Our field crews trace faults on telecom fibre that is carrying traffic, mostly outdoors and from ladders, cabinets and vans.
We need a handheld OTDR test platform that they can carry all day and read on the spot.

1. Volume: 3,000 a year.
2. Measurement: test at 1625 nm on live fibre, undisturbed by traffic at 1310, 1490 and 1550 nm. The line connector is SC/APC (IEC 61754-4). Dynamic range is at least 40 dB in three minutes.
3. The measuring unit must be exchangeable in the field without tools, because it goes away for calibration.
4. Screen: touch operated, with a picture of at least 180 mm diagonal. The main functions must also work in gloves without touching the screen. Small items on it must be picked precisely, and whatever that takes must stay with the instrument.
5. Connections: two RJ45 (Ethernet and serial), two USB-A, one mini-USB, a microSD card and a 3.5 mm headset. Leave places for three later optical options. All of these are covered against dust when unused. The covers cannot be lost, and open by thumb with less than 6 N.
6. Power: our 19 V adapters with four-pole power DIN plugs. Away from mains it tests for at least 6 hours without a break at room temperature. The energy store can be replaced without opening the electronics; a screwdriver is allowed.
7. Size ready to carry, with everything folded: at most 360 x 210 x 125 mm. Mass at most 3.5 kg.
8. It can be held by hand at either side; each point where a carrying aid is attached takes 50 N outward. On a bench it props itself with the screen 30 to 50 degrees from the bench top, and the prop carries 35 N.
9. It works from -20 to +50 °C and survives a drop of 0.75 m on any face, edge or corner.

# The design

**What the brief loads**

Three needs set the size: a 180 mm picture, six hours of energy, and a measuring unit that comes out by hand. I budget 15 W during a test. Six hours then take 90 Wh.

The drop is the hardest load. If bumper and shell together stop the unit in 5 mm, the mean deceleration is 750 / 5 = 150 g. A 430 g battery then pushes with 0.43 x 150 x 9.81 = 630 N, which must not reach the display glass. Under the screen side, though, the bumpers are only 1.5 mm thick. If the shell gives nothing there, a flat fall makes 750 / 1.5 = 500 g and 2,100 N.

**Stacking the pack under the module**

An 8 inch display, 183 x 141 mm, sits beside a 46 mm wide keypad, and that fixes the plan. The battery is 84.5 mm deep and the module 84 mm wide. Side by side they would make a thinner instrument, but they take 168.5 mm. At the 210 mm limit, less 9 mm of bumper and 2.5 mm for the wall opposite the ports, 30 mm remain. The Ethernet jack needs 21.3 mm and its mouth lies 5 mm inside the wall's face, which leaves 3.7 mm, and the battery's connector alone is 8 mm deep. So I stack them in three layers: a front shell with display and keys, a main shell with main board, ports and battery, and a rear housing with module, fans and stand.

The outer skin is about 0.186 m². At 2.5 mm it weighs 0.54 kg in PC-ABS and 1.26 kg in aluminium. With 3.5 kg allowed, I take PC-ABS.

**Keeping the battery off the glass**

Eight cells give 98 Wh, and 98 / 15 = 6.5 hours. Six of the same cells give 73.5 Wh, short of the 90 needed. The pack slides into a pouch that hangs from the main shell's deck. The pouch stands 4 mm clear of the aluminium chassis behind the display, so the load goes into the shell as long as the pouch's floor, 1.4 to 2.2 mm thick, sags less than that. I haven't shown that it does. A rib in the pouch and a groove in the pack, both off centre, stop it going in the wrong way round. Foam pads on the battery door hold it against its stop.

**Getting the module out by hand**

A module loaded from the back would need a 200 x 84 mm opening where the fans and stand belong. It slides out of the left side instead, in a folded aluminium bay with 0.3 mm of play a side.

A thumb latch would be quicker than screws, but has to hold a half-kilogram module at 150 g: 740 N. Two captive M3 thumb screws share that at 370 N each, or 73 MPa on a stress area of 5.03 mm². Six turns free them, and there is 15 mm of finger room over and under each knob. They draw the face plate onto a 3 mm aluminium keeper. The electrical socket stands clear of the plug's rim, so the keeper alone stops the module.

Inside are the pulse laser, circulator, 1625 nm filter and avalanche photodiode. Spare fibre lies in a round-ended tray of 37 mm inner radius, so that bends stay above 30 mm.

**Covering ten ports**

Seven loose plugs get lost. A hinged flap 26 mm high would stand 26 mm out when open, far beyond bumpers that project 4.5 mm. Two sliding doors stay flush, apart from a 0.6 mm thumb ridge. One covers the seven data sockets; the other covers an aluminium plate with three 9.4 mm knockouts for the later options.

Each door travels 23.5 mm. Two moulded spring arms click into notches when it is shut, half open and open. Bending an arm 0.7 mm takes about 2.4 N. On 20 degree ramps with friction of 0.3, the pair needs about 3.5 N of thumb force.

**Cooling at 50 °C**

A sealed case would lose 15 W through 0.186 m². At about 8 W/m²K on each side of the wall, the inside air rises some 20 K, to 70 °C around the battery. Two 60 mm fans avoid that. They draw air in at the back and blow it over the module. A bulkhead stops it leaving directly, so it goes down past the display, pack and main board and then rises to the right-hand outlets. At an estimated 2 l/s the rise is 15 / (1.1 x 1005 x 0.002) = 7 K.

**Holding, propping and picking**

Each strap ring lies round a post where the front and main shells are screwed together. If the front half alone took the 50 N, its root, 11.8 mm outside and 6.5 mm inside, would see 50 x 29.5 / 146 = 10 MPa.

The stand is 3.5 mm stainless spring wire. With 35 N square to legs 119 mm long, each sees 35 x 119 / 2 / 4.21 = 495 MPa, about half the yield of hard 301. Open, it lifts the back 119 mm over a 160 mm base, which is 37 degrees.

The stylus is 8.5 mm thick. It snaps past soft nubs 7.7 mm apart and hangs on a tether.

**Processes at 3,000 a year**

- Shells, doors, rails and tray are injection moulded. The shells have 2.5 mm walls, about 1 degree of draft on their deep walls and cored posts. Slides form the port wall, battery opening, stylus wall and air outlets.
- Bumpers, feet and stylus holders are moulded TPE, with barbs small enough to strip from the mould.
- The module case is die-cast aluminium. It has fourteen threaded seats, each of which would need a nut in a folded box.
- Chassis, bay, keeper, lid and face plate are laser-cut sheet, folded where needed. They need no dies.
- The stand and rings are bent wire.
- Keypad and stylus tip are compression-moulded silicone, the stylus ends are turned brass, and the option plate is punched.

Display, battery, fans, sockets, optical parts, screws and inserts are bought.

**Order of assembly**

1. Set inserts and bumpers in the front shell. Lay in gasket, display, keypad, loudspeaker and key board, then screw on the chassis.
2. Fit legend panel, option plate, doors and rails to the main shell, then the main board, strap rings and middle bumpers.
3. Plug the display, keys and loudspeaker into the open back of the main board, and screw the two shells together.
4. Fit feet, bumpers, stylus holders, tether, inlet, fans, bay and keeper to the rear housing. Plug in its harness through the deck and screw it on.
5. Build the module and slide it in. Spring in the stand, then add battery, battery door, straps and stylus.

**Check against the brief**

- Volume: met; every process above suits 3,000 a year.
- SC/APC: met. Live fibre: a 1625 nm filter blocks the traffic bands; how well is to be tested.
- 40 dB: to be tested. Backscatter of -17 dBm over averaged noise of -111 dBm gives an estimated 94 / 2 = 47 dB.
- Module change without tools: met.
- Picture: met, 162 x 121.5 mm, 202 mm diagonal.
- Gloves: thirteen keys cover the main functions, but they are only 7 mm high. To be tested with thick gloves.
- Precise picking: the stylus stays on its tether. Its plain silicone tip needs a touch panel that senses pressure, so this is to be tested with the chosen panel.
- Ports and options: met. Captive covers: met with the doors shut, but missed while one socket is in use, because its neighbours lie open. Before release, each data socket needs a tied plug of its own that fits behind the shut door and pulls out with less than 6 N. Door force, about 3.5 N: to be tested.
- 19 V inlet: met. Running time: 6.5 hours if the 15 W budget holds; to be tested. Battery change: met, with a screwdriver.
- Size: met, about 321 x 188 x 110 mm with straps, feet and folded stand.
- Mass: to be tested. Display, pack and outer skin make 1.3 kg, leaving 2.2 kg for the rest.
- Holding by hand: there is a padded strap on either side; the fit of a gloved hand is to be tested.
- Strap points: the post holds, at 10 MPa where PC-ABS yields at about 50, and so does the 3 mm wire ring, at 50 x 10.5 / 2.65 = 200 MPa where hard 301 yields at about 965. The sewn loops are to be tested.
- Prop angle: met, 37 degrees. Prop load: the wire holds, but each leg presses on its plastic stop with about 135 N. To be tested.
- Temperature: to be tested, with the airflow.
- Drop: to be tested. Bumpers stand proud of every shell face, but a flat fall on the back lands on the stand and feet first. What these pass into the roof has to be worked out before release, and so has the sag of the pouch's floor at 2,100 N. If it reaches the chassis, the floor needs ribs or more thickness.

I accept one more weak spot. The left strap's pad lies only 0.2 mm below the module's path, so the user may have to push it down.

Two others I can't accept. The port doors keep out dust, not water. The fan grilles are open to rain, and their air passes the pack and main board, where a wet short could start a fire. Before release, port doors, grilles, outlets, power inlet, the slot for the stand's catch, the stand's pivot holes and the gaps round the sockets, the module and the battery door need rain protection that a spray test with the fans running shows to keep both dry, and the 7 K rise has to be worked out again with it. The model still lacks both this rain protection and the tied plugs for the data sockets.

design.py (build123d, millimetres) builds the pieces and their assembly, and ends with product, the parts list, where each made piece names the folder of its shop programs. Its other words: bodies: what moves as one, the first standing still; joins: how the copies of a body hold; joints: a tree, each at 0 in the pose drawn; after: joints that move first; holds_by: the pair that keeps a setting, or hand, or load; loose: taken away before the rest moves; stops: copies that meet at the end of a range; followers: pushed along until they touch; cables: drawn only; order: each copy with the way it comes from, and how far; show: about six seconds of the product at work; comes_out: pulls right out; bends: pressed aside as the other moves; limbs: a latch, tab or flap that bends as part of its piece; yearly: how many are made in a year; spec: the ratings, loads, sizes and flows of such a product; tools: tool points with their payload. Part 1 of 3:

FILE: design.py
"""Portable fibre test platform with a plug-in OTDR module. It lies screen down, with its port wall toward -y."""
from math import atan2, cos, degrees, hypot, radians, sin, tan

from build123d import *


CUT = Mode.SUBTRACT
ON_FLOOR = (Align.CENTER, Align.CENTER, Align.MIN)
ON_BOARD = (Align.CENTER, Align.MIN, Align.MIN)

# Shells: outline at the lower seam, and the levels of the three layers
WIDTH, DEPTH, CORNER, WALL, DRAFT = 281, 179, 13, 2.5, 1
FACE, SEAM_1, SEAM_2, TONGUE, BACK, TOP = 1.5, 18, 45.5, 69, 94.5, 97
FLOOR, DECK, ROOF, FRONT = FACE + WALL, SEAM_2 - WALL, BACK - WALL, -DEPTH / 2
FACE_TAPER, FACE_ROUND = 8, 5.5
SIDES, QUADRANTS = (1, -1), [(1, 1), (-1, 1), (-1, -1), (1, -1)]
CORNER_X, CORNER_Y = WIDTH / 2 - CORNER, DEPTH / 2 - CORNER
BOSS, PILOT, CLEAR, INSERT = 6, 2.4, 3.4, 4  # for 2.9 tapping screws, M3 screws and M3 inserts
LIP_IN = 1.85
LIPS = [(((WIDTH / 2 - LIP_IN) * s, 0), (1.2, 110)) for s in SIDES] + [((x, DEPTH / 2 - LIP_IN), (w, 1.2)) for x, w in ((96, 26), (-107, 8))]
PRY_X = 105.5
GATE_X, GATE_W = 115.5, 7  # each seam is relieved under a bumper for the stub of the next shell's gate

# Bumpers, about the centre of a corner
LEG, SKIN, PAD, CAP_INNER = 16.5, 3, 1.5, -3
MIDDLE_PADS, REAR_PADS = [(20.5, 43)], [(47, 70), (72.5, 95)]
WINDOW_Z, WINDOW_SIDE = (28, 41), -9.5
KEY_AT, KEY_SIZE, STUD, BARB = -13.5, 2.6, 3.5, 0.6
WEB_T, WEB_HOLE = 2, 11.6
FRONT_STUDS, REAR_STUDS = [(-11, -1), (-1, -11)], [(-10, 4), (4, -10)]

# Straps; the cloth is drawn without its creases
POST_X, POST_Y, WAIST, RING_Z = 129, 78, 7.4, 33.5
POSTS = [(POST_X * i, POST_Y * j) for i, j in QUADRANTS]
RING_D, RING_WIRE, RING_X = 21, 3, 134.1
POCKET_X, POCKET_Y = 120.5, 65.2
STRAP_X, STRAP_W, STRAP_L, WEBBING = 157, 20, 166, 1.5
LOOP_W, LOOP_T, LOOP_R, LOOP_NOSE, LOOP_FLARE = 8, 1, 1.5, 141.6, 9.5
LOOP_X = STRAP_X - LOOP_T / 2
LOOP_LINE = [(LOOP_X, LOOP_FLARE), (LOOP_NOSE, 2.3), (LOOP_NOSE, -2.3), (LOOP_X, -LOOP_FLARE)]
WRAP_T, WRAP_R, WRAP_L = 2, 2, 146
WRAP_LINE = [(146.5, 30), (146.5, 46.5), (159.5, 46.5), (159.5, 22), (153, 14), (146.5, 15), (146.5, 29)]

# Port wall
PORT_X, MULLION_X, SILL, TRACK = 110, -11.5, 19.5, 3
OPTICAL_X, OPTICAL_W, OPTICAL_Y = -62.5, 79, -64
DATA_X, DATA_W, DATA_Y = 51, 102, -84.2
WELL_Z, WELL_H = (SILL + DECK) / 2, DECK - SILL
RAIL_W, RAIL_L, RAIL_WEB, RAIL_END, RAIL_CAP = 6, TONGUE - SILL, 1.8, 1.5, 1.4
DOOR_H, DOOR_T, DOOR_PLAY, DISH_L, DISH_W, DISH_DEEP = 26, 2.8, 0.2, 49, 12, 1.8
DOOR_TRAVEL, DOOR_Z = RAIL_L - DOOR_H, TONGUE - DOOR_H / 2
TAB_T, ARM_W, ARM_L, ARM_GAP, DETENT, DETENT_RAMP, DETENT_AT = 1.2, 2.5, 17.6, 1.5, 0.7, 20, DOOR_TRAVEL / 4
RAIL_TONGUE, CEMENT = 0.9, 0.1  # each rail is cemented into a groove, which keeps the cement from the door
PLATE_T, PLATE_W, PLATE_H, PLATE_SCREW_X, PLATE_SCREW_Z = 1, 77.8, 22.4, 35.2, 34
PLATE_SCREWS = [(OPTICAL_X + PLATE_SCREW_X * s, PLATE_SCREW_Z) for s in SIDES]
BLANK_D, BLANK_H, BLANK_Z, LEGEND_T = 9.4, 0.5, 30.5, 0.5
BLANKS = [(17.5 * i, BLANK_Z) for i in (-1, 0, 1)]
CARD_X, RJ45_X, USB_X, JACK_X, MINI_X = 8.5, (26.2, 45.5), (59.5, 71), 81.5, 94
MOUTH_Y, BOARD_Z, BOARD_T = DATA_Y - 0.3, 26, 1.6
RJ45, USB, CARD, MINI, JACK_D, JACK_Z = (15.9, 13.3), (5.7, 13.1), (13.8, 2), (7.7, 3.9), 6, 3.2
RJ45_L, USB_LIFT, USB_LIP = (18.7, 21.3), 1, 0.7
CARD_Y, USB_Y = MOUTH_Y + 1.1, MOUTH_Y + 0.4  # a latched card stands 0.3 out of the legend panel, and the USB lips lie behind it
RJ45_PORTS = [((x, RJ45[1] / 2), (16.5, 13.9)) for x in RJ45_X]
PORTS = [((CARD_X, 0.8), (14.4, 3.4)), ((MINI_X, 2.3), (9.3, 5.2)), *RJ45_PORTS, *[((x, USB_LIFT + USB[1] / 2), (6.3, 13.7)) for x in USB_X]]
BOARD_TONGUES, BOARD_EDGE, TONGUE_Y = [(CARD_X, 16), (MINI_X, 11.8)], -81.4, -84  # the board reaches into the wall under these two sockets
WALL_PORTS = [((CARD_X, 0.4), (16.8, 4.6)), ((MINI_X, 1.5), (13, 6.8)), *RJ45_PORTS, *[((x, USB_LIFT + USB[1] / 2), (7.7, 15.2)) for x in USB_X]]

# Display, keys, main board and battery
DISPLAY_X, DISPLAY, VIEW, GASKET_T = -25, (183, 141, 7.8), (164, 124), 1.5
GASKET, GASKET_WINDOW = (179, 137), (167, 127)
CHASSIS, CHASSIS_Z, SHEET = (206, 140), 12.8, 1.2
CHASSIS_SCREWS = [(DISPLAY_X + 97.5 * s, y) for s in SIDES for y in (-50, 0, 50)]
FLEX_SLOT, FLEX_SLOT_SIZE = (-42, -52), (34, 8)
KEYPAD_AT, KEYPAD, KEY_H, MAT_T = (101, 4), (46, 116), 7, 4
KEYS = [(11 * s, y, 14) for y in (-42, -30, -18, 42) for s in SIDES] + [(0, -2, 9), (0, 22, 9), (0, 10, 9), (14, 10, 9), (-14, 10, 9)]
KEY_SCREWS = [(0, 52 * s) for s in SIDES] + [(15 * s, y) for s in SIDES for y in (-4, 26)]
KEY_OUTLINE = [(KEYPAD[0] / 2 * i, KEYPAD[1] / 2 * j) for i, j in QUADRANTS]
SPEAKER_AT, SPEAKER_D = (101, -68), 20
MAIN_OUTLINE = [(-16, BOARD_EDGE), *[(x + w / 2 * s, y) for x, w in BOARD_TONGUES for s, y in ((-1, BOARD_EDGE), (-1, TONGUE_Y), (1, TONGUE_Y), (1, BOARD_EDGE))],
                (114, BOARD_EDGE), (114, -56), (134, -56), (134, -1), (-60, -1), (-60, -46), (-16, -46)]
MAIN_SCREWS = [(-10, -74), (108, -74), (52, -54), (128, -51), (128, -7), (-10, -7), (-54, -24)]
HARNESS_Y, KEY_PLUG, EARTH_SCREW = -29, (0, 34), CHASSIS_SCREWS[1]
MAIN_PLUGS = {"harness": (127.5, HARNESS_Y), "keys": (86, -6), "earth": (70, -6), "speaker": (106, -58), "display": (FLEX_SLOT[0], -39.5)}
BATTERY, BATTERY_X, BATTERY_Z, BLADES_X, BLADES_Y, BLADE_PITCH = (152, 84.5, 22.5), -10, 20.2, 20, -5.5, 5
POUCH_Y, POUCH_W, POUCH_MOUTH, POUCH_DRAFT, BRACES_Y, BATTERY_KEY_X = 11, 158.4, 154.1, 0.6, (13, 33), -50
BATTERY_PAD, BATTERY_PAD_X = (20, 16, 3), 65
HATCH_W, HATCH_T, HATCH_Y, HATCH_Z, HATCH_SCREW_X = 182, 3.5, 86.5, (19.4, 43.9), 84
HATCH_MID, HATCH_H = sum(HATCH_Z) / 2, HATCH_Z[1] - HATCH_Z[0]
HATCH_SCREWS = [(BATTERY_X + HATCH_SCREW_X * s, HATCH_MID) for s in SIDES]
HATCH_BOSSES = [(BATTERY_X + (HATCH_SCREW_X - 1.3) * s, HATCH_Y - 4.6) for s in SIDES]
RETAINER = (6.4, 0.5)

# The fans' air passes the module, goes down through the deck at the left, passes display, pack and main board, and rises behind the bulkhead to the outlets
AIR_DOWN, AIR_DOWN_SIZE = [(-112, -52), (-79, -52), (-51, -52), (-108, 52)], (22, 16)
AIR_UP = [((130.5, y), (13, length)) for y, length in ((3.5, 13), (23, 14), (48.5, 25))] + [((125, HARNESS_Y), (22, 32))]
BULKHEAD_X, HARNESS_NOTCH = 122, (8, 18)

# Rear housing
FIELD_X, FIELD_Y, RIM_Z, RIM_H = 108.5, -86.5, TONGUE + 0.6, 2.7
CARRIER_SCREWS, PEG_TOP = [(81 * i, 75 * j) for i, j in QUADRANTS], 53.5
INLET_X, INLET_Z, SEAT_H, SEAT_SPLIT, SEAT_END, ANCHOR_X = -102, 81.5, 16.5, -80.5, -66.5, -74.5
INLET_HOLE, INLET_RING = 12.6, (12.2, 10.6)
INLET_SCREWS = [(INLET_X + 4.5 * s, -63.5) for s in SIDES]
RECESS, RECESS_Y, STYLUS_Y, STYLUS_Z = (115, 15.4), -75.5, -81.5, 84.6
HOLDER_X, HOLDER_W, HOLDER_H, HOLDER_GAP, HOLDER_MOUTH = 28.5, 6, 16.6, 10.5, 7.7
HOLDERS = [(HOLDER_X * s, STYLUS_Z) for s in SIDES]
FOOT_X, FOOT_Y, FOOT_W, FOOT_H, FOOT_NECK = 60.5, -65, 11.2, 9.5, 8
FAN_X, FAN, FAN_T, FAN_PITCH, FAN_Z = 33, 60, 10, 50, 76.5
FAN_SCREWS = [(FAN_X * s + FAN_PITCH / 2 * i, FAN_PITCH / 2 * j) for s in SIDES for i, j in QUADRANTS]

# Stand
STAND_X, STAND_WIRE, STAND_BEND, STAND_PIN, STAND_OPEN = 77, 3.5, 6, 12, 86
BAR_Y, BAR_Z = 78, 106.7
KNEE_Y, KNEE_Z, PIVOT_Y, PIVOT_Z, PIVOT_BORE, POCKET_END = -40, 92.5, -53, 81, 3.8, -6  # the legs are cranked down into the housing
LEG_POCKET_X, EYE_L = (67.5, 82.2), 4  # room to squeeze the legs in, and the eyes outside it
CRANK_ANGLE = degrees(atan2(KNEE_Z - PIVOT_Z, KNEE_Y - PIVOT_Y))
STAND_LEG = [(STAND_X + STAND_PIN, PIVOT_Y, PIVOT_Z), (STAND_X, PIVOT_Y, PIVOT_Z), (STAND_X, KNEE_Y, KNEE_Z), (STAND_X, BAR_Y, BAR_Z)]
SLEEVE_D, SLEEVE_L, CATCH_W, CATCH_T = 6, 100, 19, 3
CATCH_LEAN, CATCH_ARM, CATCH_SLOT, CATCH_TIP = 50, 15, (16.4, 4.4), ROOF - 2.7  # the catch leans toward the pivot, so that the open stand lands on its bar
CATCH_WAY = Vector(0, -sin(radians(CATCH_LEAN)), -cos(radians(CATCH_LEAN)))
CATCH_KNEE = CATCH_WAY * CATCH_ARM
KINK_X, KINK_DEEP = 9, 5  # a V in the bar keys the sleeve
STAND_HALF = [*STAND_LEG, (KINK_X, BAR_Y, BAR_Z)]
STAND_LINE = [*STAND_HALF, tuple(CATCH_WAY * KINK_DEEP + (0, BAR_Y, BAR_Z)), *[(-x, y, z) for x, y, z in STAND_HALF[::-1]]]

# Stylus and tether
BARREL_X, BARREL_D, BARREL_L, BARREL_WALL, BORE, SPIGOT_L = -45, 8.5, 92.5, 1, 6.6, 6
NOSE_D, NOSE_L, TIP_L = 7.2, 4.6, 4
NOSE_BORE, NOSE_NECK = 5, 2.5
CAP_FLANGE, NECK_D, NECK_L, EYE_D, EYE_AT = 2, 5.5, 6.3, 2, 5.3
SPIGOT = BORE + 0.04
NOSE_PROFILE = [(SPIGOT / 2 - 0.3, SPIGOT_L), (SPIGOT / 2, SPIGOT_L - 0.6), (SPIGOT / 2, 0), (NOSE_D / 2, 0), (NOSE_D / 2, -NOSE_L)]
CAP_PROFILE = [(NECK_D / 2 - 0.6, CAP_FLANGE + NECK_L), (NECK_D / 2, CAP_FLANGE + NECK_L - 0.6), (NECK_D / 2, CAP_FLANGE), (BARREL_D / 2 - 0.5, CAP_FLANGE),
               (BARREL_D / 2, CAP_FLANGE - 0.5), (BARREL_D / 2, 0), (SPIGOT / 2, 0), (SPIGOT / 2, 0.6 - SPIGOT_L), (SPIGOT / 2 - 0.3, -SPIGOT_L)]
CLIP_T, CLIP_R, CLIP_OUT, CLIP_L, CLIP_W, CLIP_TIP, CLIP_SHOULDER, BALL = 0.5, 2, 6.5, 38.5, 6, 2.5, 2, 4.5
CLIP_LINE, CLIP_RING = [(0, CLIP_T / 2), (-CLIP_OUT, CLIP_T / 2), (-CLIP_OUT, -CLIP_L)], (BARREL_D + 0.4, BORE + 0.2)
TETHER_LINE, TETHER_HOLE = [(51, -83, 107), (63, -78, 106.7), (85, -70, 102.8), (108, -59, 98.3)], (114, -55)
FERRULE_MOUTH = (44, -87, 105)

# Module bay and module
BAY_Z, BAY_HALF, BRIM_Z, BRIM_Y, BAY_X, STANDOFF_HOLE = 47.3, 42.3, 74, 57.5, (-125.5, 120), 4.2
BAY_SCREWS = [(x, 51 * s) for x in (-110, 0, 100) for s in SIDES]
BAY_LINE = [(BRIM_Y, BRIM_Z + SHEET / 2), (BAY_HALF + SHEET / 2, BRIM_Z + SHEET / 2), (BAY_HALF + SHEET / 2, BAY_Z + SHEET / 2)]
MOUTH_X, LOCK_Y, LOCK_Z, MOUTH_TOP = -129.5, 49, 66, 88  # a finger has 15 over and under each thumb screw
KEEPER_W, KEEPER_T, KEEPER_GATE, KEEPER_GATE_TOP = 123, 3, 85.4, 75.8
MODULE_Z, CASE, CASE_WALL, LID_T, FACE_T = BAY_Z + SHEET, (200, 84, 23), 2, 1, 2
CASE_X, CASE_TOP, CARD_Z = MOUTH_X + CASE[0] / 2, MODULE_Z + CASE[2], BAY_Z + 6
LID_SCREWS = [(x, 38 * s) for x in (-104, 60) for s in SIDES]
FACE_Z, FACE_SCREWS, LOCKS = (BAY_Z + 0.4, 76.6), [(28 * s, 58) for s in SIDES], [(LOCK_Y * s, LOCK_Z) for s in SIDES]
GRIP_Y, GRIP_W, GRIP_L, GRIP_ROOT = 24, 20, 10, FACE_Z[1] - 2.5 * FACE_T
GRIP_LINE = [(GRIP_ROOT, FACE_T / 2), (FACE_Z[1] - FACE_T / 2, FACE_T / 2), (FACE_Z[1] - FACE_T / 2, -GRIP_L)]
TAP_DEPTH, DRILL_DEPTH = 6, 7.5
CARD_TOP = CARD_Z + BOARD_T
OTDR_X, OTDR_W = (-112, 66.5), 64
OTDR_OUTLINE = [(OTDR_X[i > 0], OTDR_W / 2 * j) for i, j in QUADRANTS]
OTDR_SCREWS = [(-106, -6), (-74, 10), (58, 26), (58, -26)]
TRAY_X, TRAY, TRAY_WALL, TRAY_Z, FIBRE_Z = -1, (116, 78, 9.2), 1.7, 62, 66
TRAY_SCREWS = [(x, 17 * s) for x in (-44, 25) for s in SIDES]
TRAY_TABS = [Pos(TRAY_X + (TRAY[0] - TRAY[1]) / 2 * i, 0) * Rot(0, 0, (90 - 10 * i) * j) * Pos(TRAY[1] / 2 - 6, 0) for i, j in QUADRANTS]
FILTER, CIRCULATOR, PORT_LANE = (-30, 4.5, 28), (-35, 3.5, 35), -25.5  # y, diameter, length
SPLICES = [(26.5 + 3 * n, 2.4, 36) for n in range(4)]
LASER_AT, PHOTODIODE_AT, DIODE_Z, DIODE_L, LEAD_L, LEAD_PITCH = (-103, -25), (-83.5, 25), 3.4, 20, 5.5, 2.54
DIODE_PEGS, DIODE_PEG_D, DIODE_PEG_L = [(3, 2.5 * s) for s in SIDES], 1, 2.8  # solder pegs under each bracket
DIODE_PEG_HOLES = [(x + along, y + across) for x, y in (LASER_AT, PHOTODIODE_AT) for along, across in DIODE_PEGS]
SHIELD_AT, SHIELD = (-97.5, 17), 26.2
CARRIER_X, CARRIER_W = (74.7, 120), 76  # the socket stands clear of the plug's rim, so that the keeper alone stops the module
CARRIER_OUTLINE = [(CARRIER_X[i > 0], CARRIER_W / 2 * j) for i, j in QUADRANTS]
CARRIER_PLUGS = {"harness": (113, 0), "inlet": (98, -32), "fan 1": (103, 33), "fan 2": (93, 33)}
CARRIER_POSTS = [(x, 32 * s) for x in (82, 114) for s in SIDES]
KNOB_D, KNOB_L, COLLAR_D, COLLAR_L, COLLAR_HOLE, LOCK_L, LOCK_TURNS, NUT_HOLE = 11, 7.5, 8, 2.5, 5.6, 7, 6, 4.2
SC_SCREWS, SC_SPACER, GUIDE_Y = [(9 * s, FIBRE_Z) for s in SIDES], 5, 16.8  # the spacers set the port back behind the grips


def level(z):
    return Plane.XY.offset(z)


def upright(y):
    """A plane across the product at y; its normal points out of the port wall."""
    return Plane.XZ.offset(-y)


def corners(spots):
    """Places given about a corner's centre, at all four corners."""
    return [(i * (CORNER_X + x), j * (CORNER_Y + y)) for i, j in QUADRANTS for x, y in spots]


def pad(plane, spots, size, depth, r=0, draft=DRAFT, mode=Mode.ADD):
    """Rectangles, or circles of one diameter, extruded from a plane with draft."""
    with BuildSketch(plane) as sketch, Locations(*spots):
        if not isinstance(size, tuple):
            Circle(size / 2)
        elif r:
            RectangleRounded(*size, r)
        else:
            Rectangle(*size)
    extrude(sketch.sketch, depth, taper=draft, mode=mode)


def cut(plane, spots, size, depth, r=0, draft=0):
    pad(plane, spots, size, depth, r, draft, CUT)


def turned(*profile):
    """A half section of (radius, z) points, revolved about z."""
    with BuildPart() as part:
        with BuildSketch(Plane.XZ):
            Polygon(*profile, align=None)
        revolve(axis=Axis.Z)
    return part.part


def folded(plane, line, thickness, radius, width, close=False):
    """A strip along a centre line, with bends of that inner radius."""
    with BuildPart() as part:
        with BuildSketch(plane):
            with BuildLine():
                FilletPolyline(*line, radius=radius + thickness / 2, close=close)
            trace(line_width=thickness)
        extrude(amount=width / 2, both=True)
    return part.part


def hull(z0, z1, inset=0, radius=0):
    """The drafted outer form that the main shell and the rear housing share."""
    inset += (z0 - SEAM_1) * tan(radians(DRAFT))
    with BuildPart() as part:
        pad(level(z0), [(0, 0)], (WIDTH - 2 * inset, DEPTH - 2 * inset), z1 - z0, CORNER - inset)
        if radius:
            fillet(part.edges().group_by(Axis.Z)[-1], radius)
    return part.part


def tub(bottom, top, inset, radius):
    """The tapered form of the front shell, rounded toward the screen."""
    inset += (SEAM_1 - top) * tan(radians(FACE_TAPER))
    with BuildPart() as part:
        pad(level(top), [(0, 0)], (WIDTH - 2 * inset, DEPTH - 2 * inset), bottom - top, CORNER - inset, FACE_TAPER)
        fillet(part.edges().group_by(Axis.Z)[0], radius)
    return part.part


def key_ribs(z, mode=Mode.ADD, at=corners):
    """Ribs on a shell's corners, and the grooves in the bumpers that go over them."""
    out = CORNER - (z - SEAM_1) * tan(radians(DRAFT)) - 0.3
    pad(level(z), at([(KEY_AT, out), (out, KEY_AT)]), (KEY_SIZE, KEY_SIZE), SEAM_2 - SEAM_1, mode=mode)


def stud(length=WALL):
    """A barbed stud that snaps through a wall."""
    return turned((0, 0), (STUD / 2, 0), (STUD / 2, length), (STUD / 2 + BARB, length), (STUD / 2 + BARB, length + 0.5), (1, length + 2.5), (0, length + 2.5))


def port_holes(ports, plane, depth, mode=CUT):
    """The openings of the seven data sockets."""
    for (x, z), size in ports:
        pad(plane, [(x, BOARD_Z + z)], size, depth, draft=0, mode=mode)
    pad(plane, [(JACK_X, BOARD_Z + JACK_Z)], JACK_D + 1, depth, draft=0, mode=mode)


def on_keypad(spots):
    return [(KEYPAD_AT[0] + spot[0], KEYPAD_AT[1] + spot[1]) for spot in spots]

def make_front_shell():
    with BuildPart() as shell:
        add(tub(FACE, SEAM_1, 0, FACE_ROUND))
        add(tub(FLOOR, SEAM_1, WALL, FACE_ROUND - WALL), mode=CUT)
        # Ring posts, cored from under the bumpers
        with Locations(*POSTS):
            add(turned((0, 3.5), (5.9, 3.5), (5.5, 30.5), (WAIST / 2 + 0.3, 32.3), (WAIST / 2, RING_Z), (0, RING_Z)))
        cut(level(FACE), POSTS, 6.6, 23, draft=DRAFT)
        cut(level(RING_Z), POSTS, INSERT, -7.5)
        for at, size in LIPS:
            pad(level(SEAM_1), [at], size, 2)
        pad(level(SEAM_1), [(WIDTH / 2 - 1, 0)], (2, 16), -2)  # land for the gate
        cut(level(SEAM_1), [(PRY_X * s, FRONT) for s in SIDES], (5.5, 2.4), -1.8)
        cut(level(SEAM_1), [(GATE_X, DEPTH / 2)], (GATE_W + 2, 6), -0.6)
        # Display window, its locating ribs and the chassis bosses
        cut(level(FLOOR), [(DISPLAY_X, 0)], VIEW, -WALL, 2, -20)
        pad(level(FLOOR), [(DISPLAY_X + 55 * i, (DISPLAY[1] / 2 + 1.1) * j) for i, j in QUADRANTS], (30, 1.6), 7)
        pad(level(FLOOR), [(DISPLAY_X + (DISPLAY[0] / 2 + 1.1) * i, 25 * j) for i, j in QUADRANTS], (1.6, 30), 7)
        pad(level(FLOOR), CHASSIS_SCREWS, BOSS, CHASSIS_Z - FLOOR)
        cut(level(CHASSIS_Z), CHASSIS_SCREWS, PILOT, FLOOR - CHASSIS_Z, draft=0.6)
        # Key openings and loudspeaker seat
        for key in KEYS:
            cut(level(FACE), on_keypad([key]), (key[2] + 0.6, KEY_H + 0.6), WALL, 2.3)
        pad(level(FLOOR), on_keypad(KEY_SCREWS), 4.6, MAT_T)
        cut(level(FLOOR + MAT_T), on_keypad(KEY_SCREWS), 1.8, -5.4, draft=0.6)
        pad(level(FLOOR), [SPEAKER_AT], SPEAKER_D + 3.4, 3)
        cut(level(FLOOR), [SPEAKER_AT], SPEAKER_D + 0.3, 3)
        cut(level(FACE), [(SPEAKER_AT[0] + 3.4 * i, SPEAKER_AT[1]) for i in range(-2, 3)], (2, 11), WALL, 0.9)
        cut(level(FACE), corners(FRONT_STUDS), STUD, WALL)
    return shell.part


def ring_pockets(grow=0, mode=CUT):
    """The open corners of the main shell, in which the strap rings lie."""
    size = 30
    pad(level(SEAM_1), [(i * (POCKET_X + size / 2), j * (POCKET_Y + size / 2)) for i, j in QUADRANTS], (size + 2 * grow,) * 2, DECK - SEAM_1, 4 + grow, -DRAFT if grow else DRAFT, mode)


def port_recesses(mode=CUT):
    """The door tracks, the two wells and the openings in their floors."""
    for x, width, floor in ((OPTICAL_X, OPTICAL_W, OPTICAL_Y), (DATA_X, DATA_W, DATA_Y)):
        pad(upright(FRONT), [(x, SILL + RAIL_L / 2)], (width + 2 * RAIL_W, RAIL_L), -TRACK, draft=0, mode=mode)
        grooves = [(x + (width / 2 + RAIL_W - CEMENT - RAIL_TONGUE / 2) * s, SILL + RAIL_L / 2) for s in SIDES]
        pad(upright(FRONT + TRACK), grooves, (RAIL_TONGUE + 2 * CEMENT, RAIL_L - 2 * (RAIL_END - CEMENT)), -RAIL_TONGUE - CEMENT, draft=0, mode=mode)
        pad(upright(FRONT + TRACK), [(x, WELL_Z)], (width, WELL_H), FRONT + TRACK - floor, mode=mode)
    port_holes(WALL_PORTS, upright(DATA_Y), -2.6, mode)
    pad(upright(OPTICAL_Y), [(OPTICAL_X, BLANK_Z)], (54, 14), -2.6, 2, 0, mode)
    pad(upright(OPTICAL_Y), PLATE_SCREWS, PILOT, -9.2, draft=0.6, mode=mode)


def hatch(mode=CUT):
    """The seat of the battery's door, the holes for its inserts, and the pack's room, which closes in on it toward the contacts."""
    pad(upright(HATCH_Y), [(BATTERY_X, HATCH_MID)], (POUCH_MOUTH, HATCH_H), HATCH_Y - POUCH_Y + 0.5, draft=POUCH_DRAFT, mode=mode)
    pad(upright(HATCH_Y), [(BATTERY_X, HATCH_MID)], (HATCH_W + 0.8, HATCH_H), -6, draft=0, mode=mode)
    pad(upright(HATCH_Y), HATCH_SCREWS, INSERT, 7.5, draft=0, mode=mode)


def keeper_groove(z, depth):
    at = [(MOUTH_X + KEEPER_T / 2, 0)]
    pad(level(z), at, (KEEPER_T + 4, KEEPER_W + 4), depth)
    cut(level(z), at, (KEEPER_T + 0.3, KEEPER_W + 0.6), depth)


def make_main_shell():
    with BuildPart() as shell:
        add(hull(SEAM_1, SEAM_2))
        add(hull(SEAM_1, DECK, WALL, WALL / 2), mode=CUT)
        ring_pockets(1.6, Mode.ADD)
        add(hull(SEAM_1, SEAM_2), mode=Mode.INTERSECT)
        ring_pockets()
        with Locations(*POSTS):
            add(turned((0, RING_Z), (WAIST / 2, RING_Z), (WAIST / 2 + 0.3, 34.7), (5.4, 36.5), (6.5, DECK), (0, DECK)))
        cut(level(RING_Z + 4), POSTS, 6, 8, draft=-4)
        cut(level(RING_Z), POSTS, CLEAR, 4, draft=-DRAFT)
        for (x, y), (w, d) in LIPS:
            cut(level(SEAM_1), [(x, y)], (w + 0.3, d + 0.3), 2.3)
        # Port wall, with the two wells behind it and the door tracks in it
        for depth in (SEAM_1 - DECK, TONGUE - DECK):
            pad(level(DECK), [(0, FRONT)], (2 * PORT_X + 0.6, 10.6), depth)
        pad(level(DECK), [(DATA_X, DATA_Y)], (DATA_W + 4.8, 4.8), SEAM_1 - DECK)
        pad(level(DECK), [(OPTICAL_X, OPTICAL_Y - 10)], (OPTICAL_W + 4.4, 24.8), SEAM_1 - DECK)
        pad(level(DECK), [(x, OPTICAL_Y + 6) for x, _ in PLATE_SCREWS], (BOSS, 10), PLATE_SCREW_Z - BOSS / 2 - DECK)
        cut(level(SEAM_2), [(x, OPTICAL_Y + 5.5) for x, _ in PLATE_SCREWS], (2.6, 6), -8, draft=DRAFT)
        cut(upright(FRONT), [(0, DECK)], (2 * PORT_X + 2, 60), 6)
        for start, end in ((SEAM_1, DECK), (TONGUE, SEAM_2)):
            cut(level(start), [(MULLION_X, FRONT + 5.2)], (6.6, 6), end - start, draft=DRAFT)
        port_recesses()
        key_ribs(SEAM_1)
        cut(level(SEAM_2), [(GATE_X, DEPTH / 2)], (GATE_W + 2, 6), -0.6)
        # Battery bay: a closed pouch that stands clear of the display, braced to the side walls, and a buttressed stop that spares the contacts
        pad(level(DECK), [(BATTERY_X, (POUCH_Y + HATCH_Y + 1.5) / 2)], (POUCH_W, HATCH_Y + 1.5 - POUCH_Y), SEAM_1 - DECK)
        for s in SIDES:
            start, wall = BATTERY_X + (POUCH_W / 2 - 1) * s, (WIDTH / 2 - 1.2) * s
            pad(level(DECK), [((start + wall) / 2, y) for y in BRACES_Y], (abs(wall - start), 1.8), -22, draft=0.6)
        pad(level(DECK), [(BATTERY_X, -0.9)], (BATTERY[0] + 3, 1.8), -8.4)
        pad(level(DECK), [(BATTERY_X + 20 * i, -8) for i in (-3, -1, 1, 3)], (1.8, 16), -8.4)
        # Hatch, with two cored bosses for the door's inserts, and the rib that keys the pack
        pad(level(DECK), [(BATTERY_X + (HATCH_SCREW_X + 0.5) * s, HATCH_Y - 0.5) for s in SIDES], (16, 3), SEAM_1 - DECK)
        pad(level(DECK), HATCH_BOSSES, (11.6, 10.4), HATCH_MID - 4.2 - DECK)
        cut(level(SEAM_2), HATCH_BOSSES, (7.2, 5), HATCH_MID + 4.2 - SEAM_2, draft=DRAFT)
        hatch()
        pad(upright(POUCH_Y + 1), [(BATTERY_X + BATTERY_KEY_X, DECK - 0.4)], (3.2, 5.2), POUCH_Y + 1 - HATCH_Y, draft=POUCH_DRAFT)
        # Board bosses, carrier pegs, and the seats and sill of the module's keeper
        pad(level(DECK), MAIN_SCREWS, BOSS + 0.4, BOARD_Z - DECK)
        cut(level(BOARD_Z), MAIN_SCREWS, PILOT, DECK - BOARD_Z - 1, draft=0.6)
        pad(level(SEAM_2), CARRIER_SCREWS, 8, PEG_TOP - SEAM_2)
        cut(level(PEG_TOP), CARRIER_SCREWS, INSERT, -8.2)
        keeper_groove(SEAM_2, 1.5)
        pad(level(SEAM_2), [(MOUTH_X + KEEPER_T / 2 + 0.5, 0)], (KEEPER_T + 0.4, KEEPER_GATE - 1), MODULE_Z - 0.4 - SEAM_2)
        # Air windows; through the last the harness is plugged
        cut(level(DECK), AIR_DOWN, AIR_DOWN_SIZE, WALL, 3)
        for at, size in AIR_UP:
            cut(level(DECK), [at], size, WALL, 3)
    return shell.part


def seat_outline(inset):
    """The seat of the inlet's dust cap: round at the inlet, bowed at its tail."""
    r = SEAT_H / 2 - inset
    with BuildSketch(upright(FIELD_Y)) as sketch:
        with BuildLine():
            nose = CenterArc((INLET_X, INLET_Z), r, 90, 180)
            tail = ThreePointArc((SEAT_END - inset - 2.5, INLET_Z - r), (SEAT_END - inset, INLET_Z), (SEAT_END - inset - 2.5, INLET_Z + r))
            Line(nose @ 1, tail @ 0)
            Line(tail @ 1, nose @ 0)
        make_face()
    return sketch.sketch


def stand_pockets(grow=0, mode=CUT):
    """The pockets in which the stand's legs swing, each with a sloping stop wall."""
    floor, lean = PIVOT_Z - PIVOT_BORE / 2, radians(CRANK_ANGLE + STAND_OPEN)
    stop = [(PIVOT_Y + ((z - PIVOT_Z) * cos(lean) - STAND_WIRE / 2) / sin(lean), z) for z in (floor, BACK)]
    with BuildPart() as pockets:
        with BuildSketch(Plane.YZ):
            Polygon(*stop[::-1], (PIVOT_Y + 1.7, floor), (KNEE_Y + 1, KNEE_Z - 3), (POCKET_END - 0.2, KNEE_Z - 3), (POCKET_END, BACK), align=None)
            if grow:
                offset(amount=grow, kind=Kind.INTERSECTION)
        extrude(amount=WIDTH / 2, both=True)
        pad(level(BACK), [(sum(LEG_POCKET_X) / 2 * s, 0) for s in SIDES], (LEG_POCKET_X[1] - LEG_POCKET_X[0] + 2 * grow, DEPTH), -20, mode=Mode.INTERSECT)
    add(pockets.part, mode=mode)


def make_rear_housing():
    fans = [(FAN_X * s, 0) for s in SIDES]
    with BuildPart() as housing:
        add(hull(SEAM_2, BACK))
        add(hull(SEAM_2, ROOF, WALL, WALL / 2), mode=CUT)
        # Sunken field over the port wall, with its rim
        pad(level(ROOF), [(0, FIELD_Y + 1)], (2 * PORT_X + 1, 3.4), TONGUE - ROOF)
        cut(level(SEAM_2), [(0, FRONT)], (2 * PORT_X + 1.2, 20), RIM_Z - SEAM_2, draft=DRAFT)
        cut(upright(FIELD_Y), [(0, RIM_Z + RIM_H + 15)], (2 * FIELD_X, 30), 3)
        pad(upright(FIELD_Y), [(0, RIM_Z + RIM_H / 2)], (2 * PORT_X, RIM_H), FIELD_Y - FRONT, draft=0)
        # Inlet, and the seat of its cap
        extrude(seat_outline(0), 2.2)
        extrude(seat_outline(1.3), 2.2, mode=CUT)
        pad(upright(FIELD_Y), [(SEAT_SPLIT, INLET_Z)], (1.3, SEAT_H - 1), 2.2, draft=0)
        pad(upright(FIELD_Y), [(ANCHOR_X, INLET_Z)], (7, 11.8), 1, 1.2, 0)
        cut(upright(FIELD_Y + 0.6), [(ANCHOR_X, INLET_Z)], (5, 9.8), 1.6, 0.6)
        cut(upright(FIELD_Y), [(INLET_X, INLET_Z)], INLET_HOLE, -2.8)
        pad(level(ROOF), INLET_SCREWS, BOSS, -8)
        cut(level(ROOF - 8), INLET_SCREWS, PILOT, 8.4, draft=0.6)
        # Stylus recess, with a finger scoop and the holders' seats
        pad(level(ROOF), [(0, RECESS_Y - 3.5)], (RECESS[0] + 4.4, 11.6), STYLUS_Z - HOLDER_H / 2 - 1.6 - ROOF, 1)
        cut(upright(FIELD_Y), [(0, STYLUS_Z)], RECESS, FIELD_Y - RECESS_Y, 3, DRAFT)
        cut(upright(FIELD_Y), HOLDERS, (HOLDER_W + 0.6, HOLDER_H + 0.2), FIELD_Y - RECESS_Y, draft=DRAFT)
        cut(upright(RECESS_Y), HOLDERS, STUD, -2.6)
        cut(level(ROOF), [(0, RECESS_Y - 29.5)], 56, WALL)
        # Screw wells, notched out to the edges
        for s in SIDES:
            pad(level(ROOF), [(x, 82.8 * s) for x, _ in CARRIER_SCREWS[:2]], (10, 6), -3.6)
        pad(level(ROOF), CARRIER_SCREWS, 13, PEG_TOP - 2 - ROOF)
        cut(level(BACK), CARRIER_SCREWS, 8.4, PEG_TOP + WALL - BACK, draft=DRAFT)
        cut(level(PEG_TOP), CARRIER_SCREWS, 8.3, -2, draft=-10)
        cut(level(PEG_TOP), CARRIER_SCREWS, CLEAR, WALL)
        cut(level(BACK), [(x, 1.12 * y) for x, y in CARRIER_SCREWS], (6.4, 14), -4, draft=5)
        # The slot that the stand's catch snaps through, and holes for feet, bumpers and tether
        cut(level(ROOF), [(0, BAR_Y + CATCH_KNEE.Y)], CATCH_SLOT, WALL)
        cut(level(ROOF), [(FOOT_X * s, FOOT_Y) for s in SIDES], (FOOT_NECK, FOOT_NECK), WALL, 1)
        cut(level(ROOF), corners(REAR_STUDS) + [TETHER_HOLE], STUD, WALL)
        key_ribs(SEAM_2)
        # Round grilles, with a shroud and four bosses for each fan
        pad(level(ROOF), fans, FAN + 1, FAN_Z + FAN_T - ROOF)
        cut(level(ROOF), fans, FAN - 2.4, FAN_Z + FAN_T - ROOF, draft=-DRAFT)
        with BuildSketch(level(ROOF)), Locations(*fans):
            for r in (28, 23, 18, 13):
                Circle(r)
                Circle(r - 3, mode=CUT)
            Rectangle(FAN, 2.5, mode=CUT)
            Rectangle(2.5, FAN, mode=CUT)
        extrude(amount=WALL, mode=CUT)
        pad(level(ROOF), FAN_SCREWS, BOSS, FAN_Z + FAN_T - ROOF)
        cut(level(FAN_Z + FAN_T), FAN_SCREWS, PILOT, 6.6, draft=0.6)
        # Module bay: mouth with its cheeks, bosses, ramped ribs over the module, the bulkhead, and air outlets
        cut(level(SEAM_2), [(-WIDTH / 2, 0)], (10, 2 * BRIM_Y + 1.8), MOUTH_TOP - SEAM_2, draft=DRAFT)
        keeper_groove(ROOF, -2.5)
        pad(level(ROOF), [(MOUTH_X - 4.7, (BRIM_Y + 2.5) * s) for s in SIDES], (8, 2.4), SEAM_2 + 2 - ROOF, draft=0.6)
        pad(level(ROOF), BAY_SCREWS, BOSS + 0.4, BRIM_Z + SHEET - ROOF)
        cut(level(BRIM_Z + SHEET), BAY_SCREWS, PILOT, 16, draft=0.6)
        pad(level(ROOF), [(CASE_X + 4, 33.5 * s) for s in SIDES], (172, 1.8), CASE_TOP + LID_T + 0.6 - ROOF, draft=0.6)
        with BuildSketch(Plane.XZ), Locations((CASE_X - 83, CASE_TOP + LID_T)):
            Polygon((0, 0), (15, 0), (0, 5.5), align=None)
        extrude(amount=BAY_HALF, both=True, mode=CUT)
        pad(level(ROOF + 0.5), [(BULKHEAD_X, 0)], (2, DEPTH - 4), SEAM_2 - 0.2 - ROOF, draft=0.6)
        cut(level(SEAM_2), [(BULKHEAD_X, HARNESS_Y)], (4, HARNESS_NOTCH[0]), HARNESS_NOTCH[1], draft=DRAFT)
        cut(Plane.YZ.offset(WIDTH / 2), [(6 * i, 72) for i in range(-8, 9)], (3, 28), -5, 1.4)
        # Stand pockets; each end of the wire lies on its pocket's floor, in an arch that is shut above it
        stand_pockets(2, Mode.ADD)
        pad(level(ROOF), [((LEG_POCKET_X[1] + EYE_L / 2 - 0.2) * s, PIVOT_Y) for s in SIDES], (EYE_L, PIVOT_BORE + 4), PIVOT_Z - PIVOT_BORE / 2 - ROOF)
        stand_pockets()
        for s in SIDES:
            with BuildSketch(Plane.YZ.offset((LEG_POCKET_X[1] - 0.4) * s)), Locations((PIVOT_Y, PIVOT_Z)):
                Circle(PIVOT_BORE / 2)
                Trapezoid(PIVOT_BORE + 0.4, 6, 90 - degrees(atan2(0.2, 6)), align=(Align.CENTER, Align.MAX))
            extrude(amount=(EYE_L + 1) * s, mode=CUT)
    return housing.part


def corner_block(z0, z1, out):
    """A solid corner, `out` beyond the shell, cut off at the ends of a bumper's legs."""
    with BuildPart() as part:
        pad(level(z0), [((CORNER + out - LEG) / 2,) * 2], (CORNER + out + LEG,) * 2, z1 - z0, draft=0)
        fillet(part.edges().filter_by(Axis.Z).sort_by(Axis((0, 0, 0), (1, 1, 0)))[-1], CORNER + out)
    return part.part


def cushion(z0, z1):
    """A raised band round a bumper."""
    r, end = CORNER + SKIN + PAD / 2 - 0.25, 2 - LEG
    with BuildPart() as part:
        add(folded(level((z0 + z1) / 2), [(end, r), (r, r), (r, end)], PAD + 0.5, CORNER + SKIN - 0.5, z1 - z0))
        fillet([e for e in part.edges() if abs(e.length - PAD - 0.5) < 0.01 and min(e.center().X, e.center().Y) < end + 0.01], 3)
        outside = [e for e in part.edges() if all(hypot(max(p.X, 0), max(p.Y, 0)) > CORNER + SKIN + PAD - 0.01 for p in (e @ 0, e @ 1))]
        fillet([e for e in outside if min(e.center().X, e.center().Y) < end + 2 or abs((e % 0.5).Z) < 0.5], PAD - 0.2)
    return part.part


def make_front_bumper():
    with BuildPart() as bumper:
        with Locations((-CORNER_X, -CORNER_Y)):
            add(tub(0, SEAM_1, 0.5 - SKIN, FACE_ROUND + 1.5))
            add(tub(FACE, SEAM_1, 0, FACE_ROUND), mode=CUT)
        add(corner_block(0, SEAM_1 - 0.2, SKIN + 1), mode=Mode.INTERSECT)
        with Locations(*[(x, y, FACE) for x, y in FRONT_STUDS]):
            add(stud())
    return bumper.part

def make_middle_bumper():
    with BuildPart() as bumper:
        add(corner_block(SEAM_1 + 0.1, SEAM_2 - 0.2, SKIN))
        # Hollow, but for a web that goes over the ring post and closes the floor of the ring's pocket
        with BuildPart(mode=CUT):
            add(Pos(-CORNER_X, -CORNER_Y) * hull(SEAM_1, SEAM_2))
            cut(level(SEAM_1), [(POCKET_X - CORNER_X + 15.3, POCKET_Y - CORNER_Y + 15.3)], (30, 30), WEB_T, 4, DRAFT)
        cut(level(SEAM_1), [(POST_X - CORNER_X, POST_Y - CORNER_Y)], WEB_HOLE, WEB_T)
        add(cushion(*MIDDLE_PADS[0]))
        # Window for the strap ring, longer on the strap's side
        with BuildPart(mode=CUT) as window:
            with Locations((0, WINDOW_SIDE, WINDOW_Z[0])):
                Box(30, 30, WINDOW_Z[1] - WINDOW_Z[0], align=Align.MIN)
            fillet(window.edges().filter_by(Axis.Y).group_by(Axis.X)[0] + window.edges().filter_by(Axis.X).group_by(Axis.Y)[0], 1.5)
        key_ribs(SEAM_1, CUT, list)
    return bumper.part


def make_middle_bumper_mirrored():
    return mirror(make_middle_bumper(), Plane((0, 0, 0), z_dir=(1, -1, 0)))


def make_rear_bumper():
    with BuildPart() as bumper:
        add(corner_block(SEAM_2 + 0.1, TOP, SKIN))
        cut(level(BACK), [(CAP_INNER - 15,) * 2], (30, 30), TOP - BACK, 4)
        fillet(bumper.edges().group_by(Axis.Z)[-1], 1.2)
        add(Pos(-CORNER_X, -CORNER_Y) * hull(SEAM_2, BACK), mode=CUT)
        for band in REAR_PADS:
            add(cushion(*band))
        key_ribs(SEAM_2, CUT, list)
        with Locations(*[Location((x, y, BACK), (180, 0, 0)) for x, y in REAR_STUDS]):
            add(stud())
    return bumper.part


def tab_edge(width):
    return width / 2 + RAIL_W - RAIL_WEB - DOOR_PLAY


def detent(x, y, high):
    """A bump with gentle ramps, which stands on the line x and points along +x."""
    foot = 0.3 + high / tan(radians(DETENT_RAMP))
    return [(x, y - foot), (x + high, y - 0.3), (x + high, y + 0.3), (x, y + foot)]


def make_door(width):
    edge, radius = tab_edge(width), (DISH_W**2 / 4 + DISH_DEEP**2) / (2 * DISH_DEEP)
    with BuildPart() as door:
        pad(level(0), [(0, 0)], (width - 2 * DOOR_PLAY, DOOR_H), DOOR_T, draft=0)
        # Tabs under the rails, each with a detent on a spring arm; they are mirrored, so that both let go together
        with BuildSketch():
            Rectangle(edge, DOOR_H - 2 * RAIL_END, align=(Align.MIN, Align.CENTER))
            with Locations((edge - ARM_W - ARM_GAP / 2, 0.5)):
                RectangleRounded(ARM_GAP, ARM_L + 1, 0.6, mode=CUT)
            with Locations((edge - ARM_GAP / 2, ARM_L / 2 + 0.5)):
                Rectangle(2 * ARM_W, 1, mode=CUT)
            Polygon(*detent(edge, DETENT_AT, DOOR_PLAY + DETENT), align=None)
            mirror(about=Plane.YZ)
        extrude(amount=TAB_T)
        # Thumb dish, with its ridge
        axis = Axis((0, 0, DOOR_T + radius - DISH_DEEP), (1, 0, 0))
        with BuildSketch(Plane.XZ):
            with BuildLine():
                arc = ThreePointArc((-DISH_L / 2, DOOR_T), (0, DOOR_T - DISH_DEEP), (DISH_L / 2, DOOR_T))
                Polyline(arc @ 1, (DISH_L / 2, axis.position.Z), (-DISH_L / 2, axis.position.Z), arc @ 0)
            make_face()
        revolve(axis=axis, mode=CUT)
        pad(level(0.5), [(0, 0)], (DISH_L + 0.6, 1.7), DOOR_T + 0.1, 0.8)
        fillet(door.edges().group_by(Axis.Z)[-1], 0.5)
    return door.part


def make_optical_door():
    return make_door(OPTICAL_W)


def make_data_door():
    return make_door(DATA_W)


def make_door_rail():
    pocket = RAIL_W - RAIL_WEB
    with BuildPart() as rail:
        pad(level(0), [(RAIL_W / 2 - 0.05, 0)], (RAIL_W - 0.1, RAIL_L - 0.1), TRACK, draft=0)
        cut(level(0), [(pocket / 2, 0)], (pocket, RAIL_L - 2 * RAIL_END), TRACK - RAIL_CAP)
        # Notches for shut, half and open, and a fourth so that the rail serves on both sides
        with BuildSketch():
            for k in (-3, -1, 1, 3):
                Polygon(*detent(pocket, DETENT_AT * k, DETENT + 0.02), align=None)
        extrude(amount=TRACK - RAIL_CAP, mode=CUT)
        pad(level(0), [(RAIL_W - CEMENT - RAIL_TONGUE / 2, 0)], (RAIL_TONGUE, RAIL_L - 2 * RAIL_END), -RAIL_TONGUE, draft=0)
    return rail.part


def make_option_plate():
    with BuildPart() as plate:
        pad(level(0), [(0, WELL_Z)], (PLATE_W, PLATE_H), PLATE_T, draft=0)
        cut(level(0), [(PLATE_SCREW_X * s, PLATE_SCREW_Z) for s in SIDES], CLEAR, PLATE_T)
        # Knockouts for the fault locator, the power meter and the talk set
        pad(level(PLATE_T), BLANKS, BLANK_D, BLANK_H, draft=0)
        cut(level(0), BLANKS, BLANK_D, BLANK_H)
    return plate.part


def make_legend_panel():
    with BuildPart() as panel:
        pad(level(0), [(DATA_X, WELL_Z)], (DATA_W - 0.4, WELL_H - 0.4), LEGEND_T, 0.8, 0)
        port_holes(PORTS, level(0), LEGEND_T)
    return panel.part


def make_display_gasket():
    with BuildPart() as gasket:
        pad(level(0), [(0, 0)], GASKET, GASKET_T, 2, 0)
        cut(level(0), [(0, 0)], GASKET_WINDOW, GASKET_T, 2)
    return gasket.part


def make_chassis():
    with BuildPart() as chassis:
        pad(level(CHASSIS_Z), [(DISPLAY_X, 0)], CHASSIS, SHEET, 3, 0)
        cut(level(CHASSIS_Z), CHASSIS_SCREWS, CLEAR, SHEET)
        cut(level(CHASSIS_Z), [FLEX_SLOT], FLEX_SLOT_SIZE, SHEET, 3)
    return chassis.part


def make_keypad():
    with BuildPart() as mat:
        pad(level(0), [(0, 0)], KEYPAD, MAT_T, 3, 0)
        for x, y, w in KEYS:
            cut(level(MAT_T), [(x, y)], (w + 3.4, KEY_H + 3.4), 0.7 - MAT_T, 2.5)
            pad(level(0), [(x, y)], (w, KEY_H), -WALL - 0.7, 2, 2)
        pad(level(0.7), [key[:2] for key in KEYS], 3, 1.6)
        cut(level(0), KEY_SCREWS, 5, MAT_T)
    return mat.part


def make_battery_door():
    with BuildPart() as door:
        pad(level(0), [(0, 0)], (HATCH_W, HATCH_H - 0.6), HATCH_T, 1)
        pad(level(HATCH_T), [(0, 3 * i) for i in (-1, 0, 1)], (30, 1.2), 0.6, 0.5)
        cut(level(0), [(HATCH_SCREW_X * s, 0) for s in SIDES], CLEAR + 0.2, HATCH_T)
        cut(level(0), [(HATCH_SCREW_X * s, 0) for s in SIDES], RETAINER[0] + 0.6, RETAINER[1] + 0.2)
    return door.part


def make_battery_pad():
    with BuildPart() as foam:
        pad(level(0), [(0, 0)], BATTERY_PAD[:2], BATTERY_PAD[2], 2, 0)
    return foam.part


def make_foot():
    with BuildPart() as foot:
        pad(level(0), [(0, 0)], (FOOT_W, FOOT_W), FOOT_H, 1.8, 6)
        fillet(foot.edges().group_by(Axis.Z)[-1], 0.7)
        # Neck, barb and core
        pad(level(0), [(0, 0)], (FOOT_NECK, FOOT_NECK), -WALL, 1, 0)
        pad(level(-WALL), [(0, 0)], (FOOT_NECK + 2 * BARB,) * 2, -2, 1.6, 25)
        cut(level(-WALL - 2), [(0, 0)], 4.4, FOOT_H + 1, draft=DRAFT)
    return foot.part


def make_stylus_holder():
    """About the stylus's axis, which is z; the mouth opens toward -y."""
    back, front = RECESS_Y - STYLUS_Y, FIELD_Y + 0.5 - STYLUS_Y
    with BuildPart() as holder:
        with BuildSketch():
            with Locations((0, (back + front) / 2)):
                RectangleRounded(HOLDER_H, back - front, 0.6)
            with Locations((0, BARREL_D / 2 - 5)):
                Rectangle(HOLDER_GAP, 10, mode=CUT)
        extrude(amount=HOLDER_W / 2, both=True)
        # The nubs, which close behind the barrel
        with BuildSketch():
            with Locations((0, (back + front) / 2)):
                Rectangle(HOLDER_GAP + 1, back - front)
            Circle(BARREL_D / 2 - 0.05, mode=CUT)
            with Locations((0, front)):
                Rectangle(HOLDER_MOUTH, -2 * front, mode=CUT)
        extrude(amount=0.7, both=True)
        with Locations(Location((0, back, 0), (-90, 0, 0))):
            add(stud(2.3))
    return holder.part


def make_stand_wire():
    with BuildPart() as wire:
        with BuildLine():
            FilletPolyline(*STAND_LINE, radius=STAND_BEND)
        with BuildSketch(Plane(STAND_LEG[0], z_dir=(1, 0, 0))):
            Circle(STAND_WIRE / 2)
        sweep()
    return wire.part


def make_stand_sleeve():
    """About the bar's axis. The catch's shoulders lie on the housing, and its barbs snap under the roof."""
    seat, under, tip = [z - BAR_Z for z in (BACK, ROOF - 0.1, CATCH_TIP)]
    root, neck, half = SLEEVE_D / 2 - 0.1, CATCH_SLOT[0] / 2 - 0.2, CATCH_T / 2
    outline = [(CATCH_W / 2 + 15, SLEEVE_D), (CATCH_W / 2 + 15, 0), (CATCH_W / 2, -4.2), (CATCH_W / 2, seat),
               (neck, seat), (neck, under + 0.2), (neck + 0.2 + BARB, under - BARB), (neck - 0.6, tip)]
    with BuildPart() as sleeve:
        add(folded(Plane.YZ, [(0, 0), (CATCH_KNEE.Y, CATCH_KNEE.Z), (CATCH_KNEE.Y, tip)], CATCH_T, 2, SLEEVE_L))
        with BuildSketch(Plane.YZ):  # thicker over the V of the wire
            Polygon(*[(w * s, z) for s in SIDES for w, z in [(root, 0), (root, -KINK_DEEP - 1), (half - 0.1, 2 - CATCH_ARM)][::s]], align=None, rotation=-CATCH_LEAN)
        extrude(amount=KINK_X, both=True)
        with BuildSketch(Plane.XZ) as catch:
            Polygon(*outline, *[(-x, z) for x, z in outline[::-1]], align=None)
            fillet([v for v in catch.vertices() if abs(v.X) < CATCH_W / 2 + 1 and v.Y > -SLEEVE_D], 4)
        extrude(amount=2 * CATCH_ARM, both=True, mode=Mode.INTERSECT)
        with BuildPart() as tube:
            Cylinder(SLEEVE_D / 2, SLEEVE_L, rotation=(0, 90, 0))
            chamfer(tube.edges().filter_by(GeomType.CIRCLE), 0.5)
        add(Pos(0, -BAR_Y, -BAR_Z) * make_stand_wire(), mode=CUT)
    return sleeve.part


def make_strap_ring():
    """Its ends butt; the seam is not drawn"""
    with BuildPart() as ring:
        Torus(RING_D / 2, RING_WIRE / 2)
    return ring.part


def make_strap_loop():
    return folded(Plane.XZ, LOOP_LINE, LOOP_T, LOOP_R, LOOP_W, close=True)


def make_strap():
    with BuildPart() as strap:
        pad(level(0), [(0, 0)], (STRAP_W, STRAP_L), WEBBING, 1, 0)
    return strap.part


def make_strap_pad():
    return folded(Plane.XZ, WRAP_LINE, WRAP_T, WRAP_R, WRAP_L)


def make_stylus_barrel():
    with BuildPart() as barrel:
        Cylinder(BARREL_D / 2, BARREL_L, align=ON_FLOOR)
        Cylinder(BARREL_D / 2 - BARREL_WALL, BARREL_L, align=ON_FLOOR, mode=CUT)
        cut(level(0), [(0, 0)], BORE, SPIGOT_L + 1)
        cut(level(BARREL_L), [(0, 0)], BORE, -SPIGOT_L - 1)
    return barrel.part


def make_stylus_nose():
    neck, cone = NOSE_NECK - NOSE_L, (NOSE_BORE - STUD) / 2 / tan(radians(70))
    return turned((NOSE_BORE / 2, SPIGOT_L), *NOSE_PROFILE, (STUD / 2, -NOSE_L), (STUD / 2, neck), (NOSE_BORE / 2, neck + cone))


def make_stylus_cap():
    with BuildPart() as cap:
        add(turned((0, CAP_FLANGE + NECK_L), *CAP_PROFILE, (0, -SPIGOT_L)))
        cut(upright(NECK_D), [(0, EYE_AT)], EYE_D, 2 * NECK_D)
    return cap.part


def make_stylus_tip():
    """A barb holds it behind the neck of the nose"""
    with BuildPart() as tip:
        pad(level(0), [(0, 0)], NOSE_D + 0.2, -TIP_L, draft=0)
        fillet(tip.edges().group_by(Axis.Z)[0], 3.2)
        add(stud(NOSE_NECK + 0.2))
    return tip.part


def make_stylus_clip():
    with BuildPart() as clip:
        add(folded(Plane.YZ, CLIP_LINE, CLIP_T, CLIP_R, CLIP_W))
        with BuildSketch(Plane.XZ):
            Polygon((-CLIP_W / 2, 1), (-CLIP_W / 2, -CLIP_SHOULDER), (-CLIP_TIP / 2, -CLIP_L), (CLIP_TIP / 2, -CLIP_L), (CLIP_W / 2, -CLIP_SHOULDER), (CLIP_W / 2, 1), align=None)
        extrude(amount=2 * CLIP_OUT, mode=Mode.INTERSECT)
        pad(level(0), [(0, 0)], CLIP_RING[0], CLIP_T, draft=0)
        cut(level(0), [(0, 0)], CLIP_RING[1], CLIP_T)
    return clip.part


def make_module_bay():
    with BuildPart() as bay:
        add(folded(Plane.YZ.offset(sum(BAY_X) / 2), BAY_LINE + [(-y, z) for y, z in BAY_LINE[::-1]], SHEET, SHEET, BAY_X[1] - BAY_X[0]))
        cut(level(BRIM_Z), BAY_SCREWS, CLEAR, SHEET)
        cut(level(BAY_Z), CARRIER_POSTS, STANDOFF_HOLE, SHEET)
    return bay.part
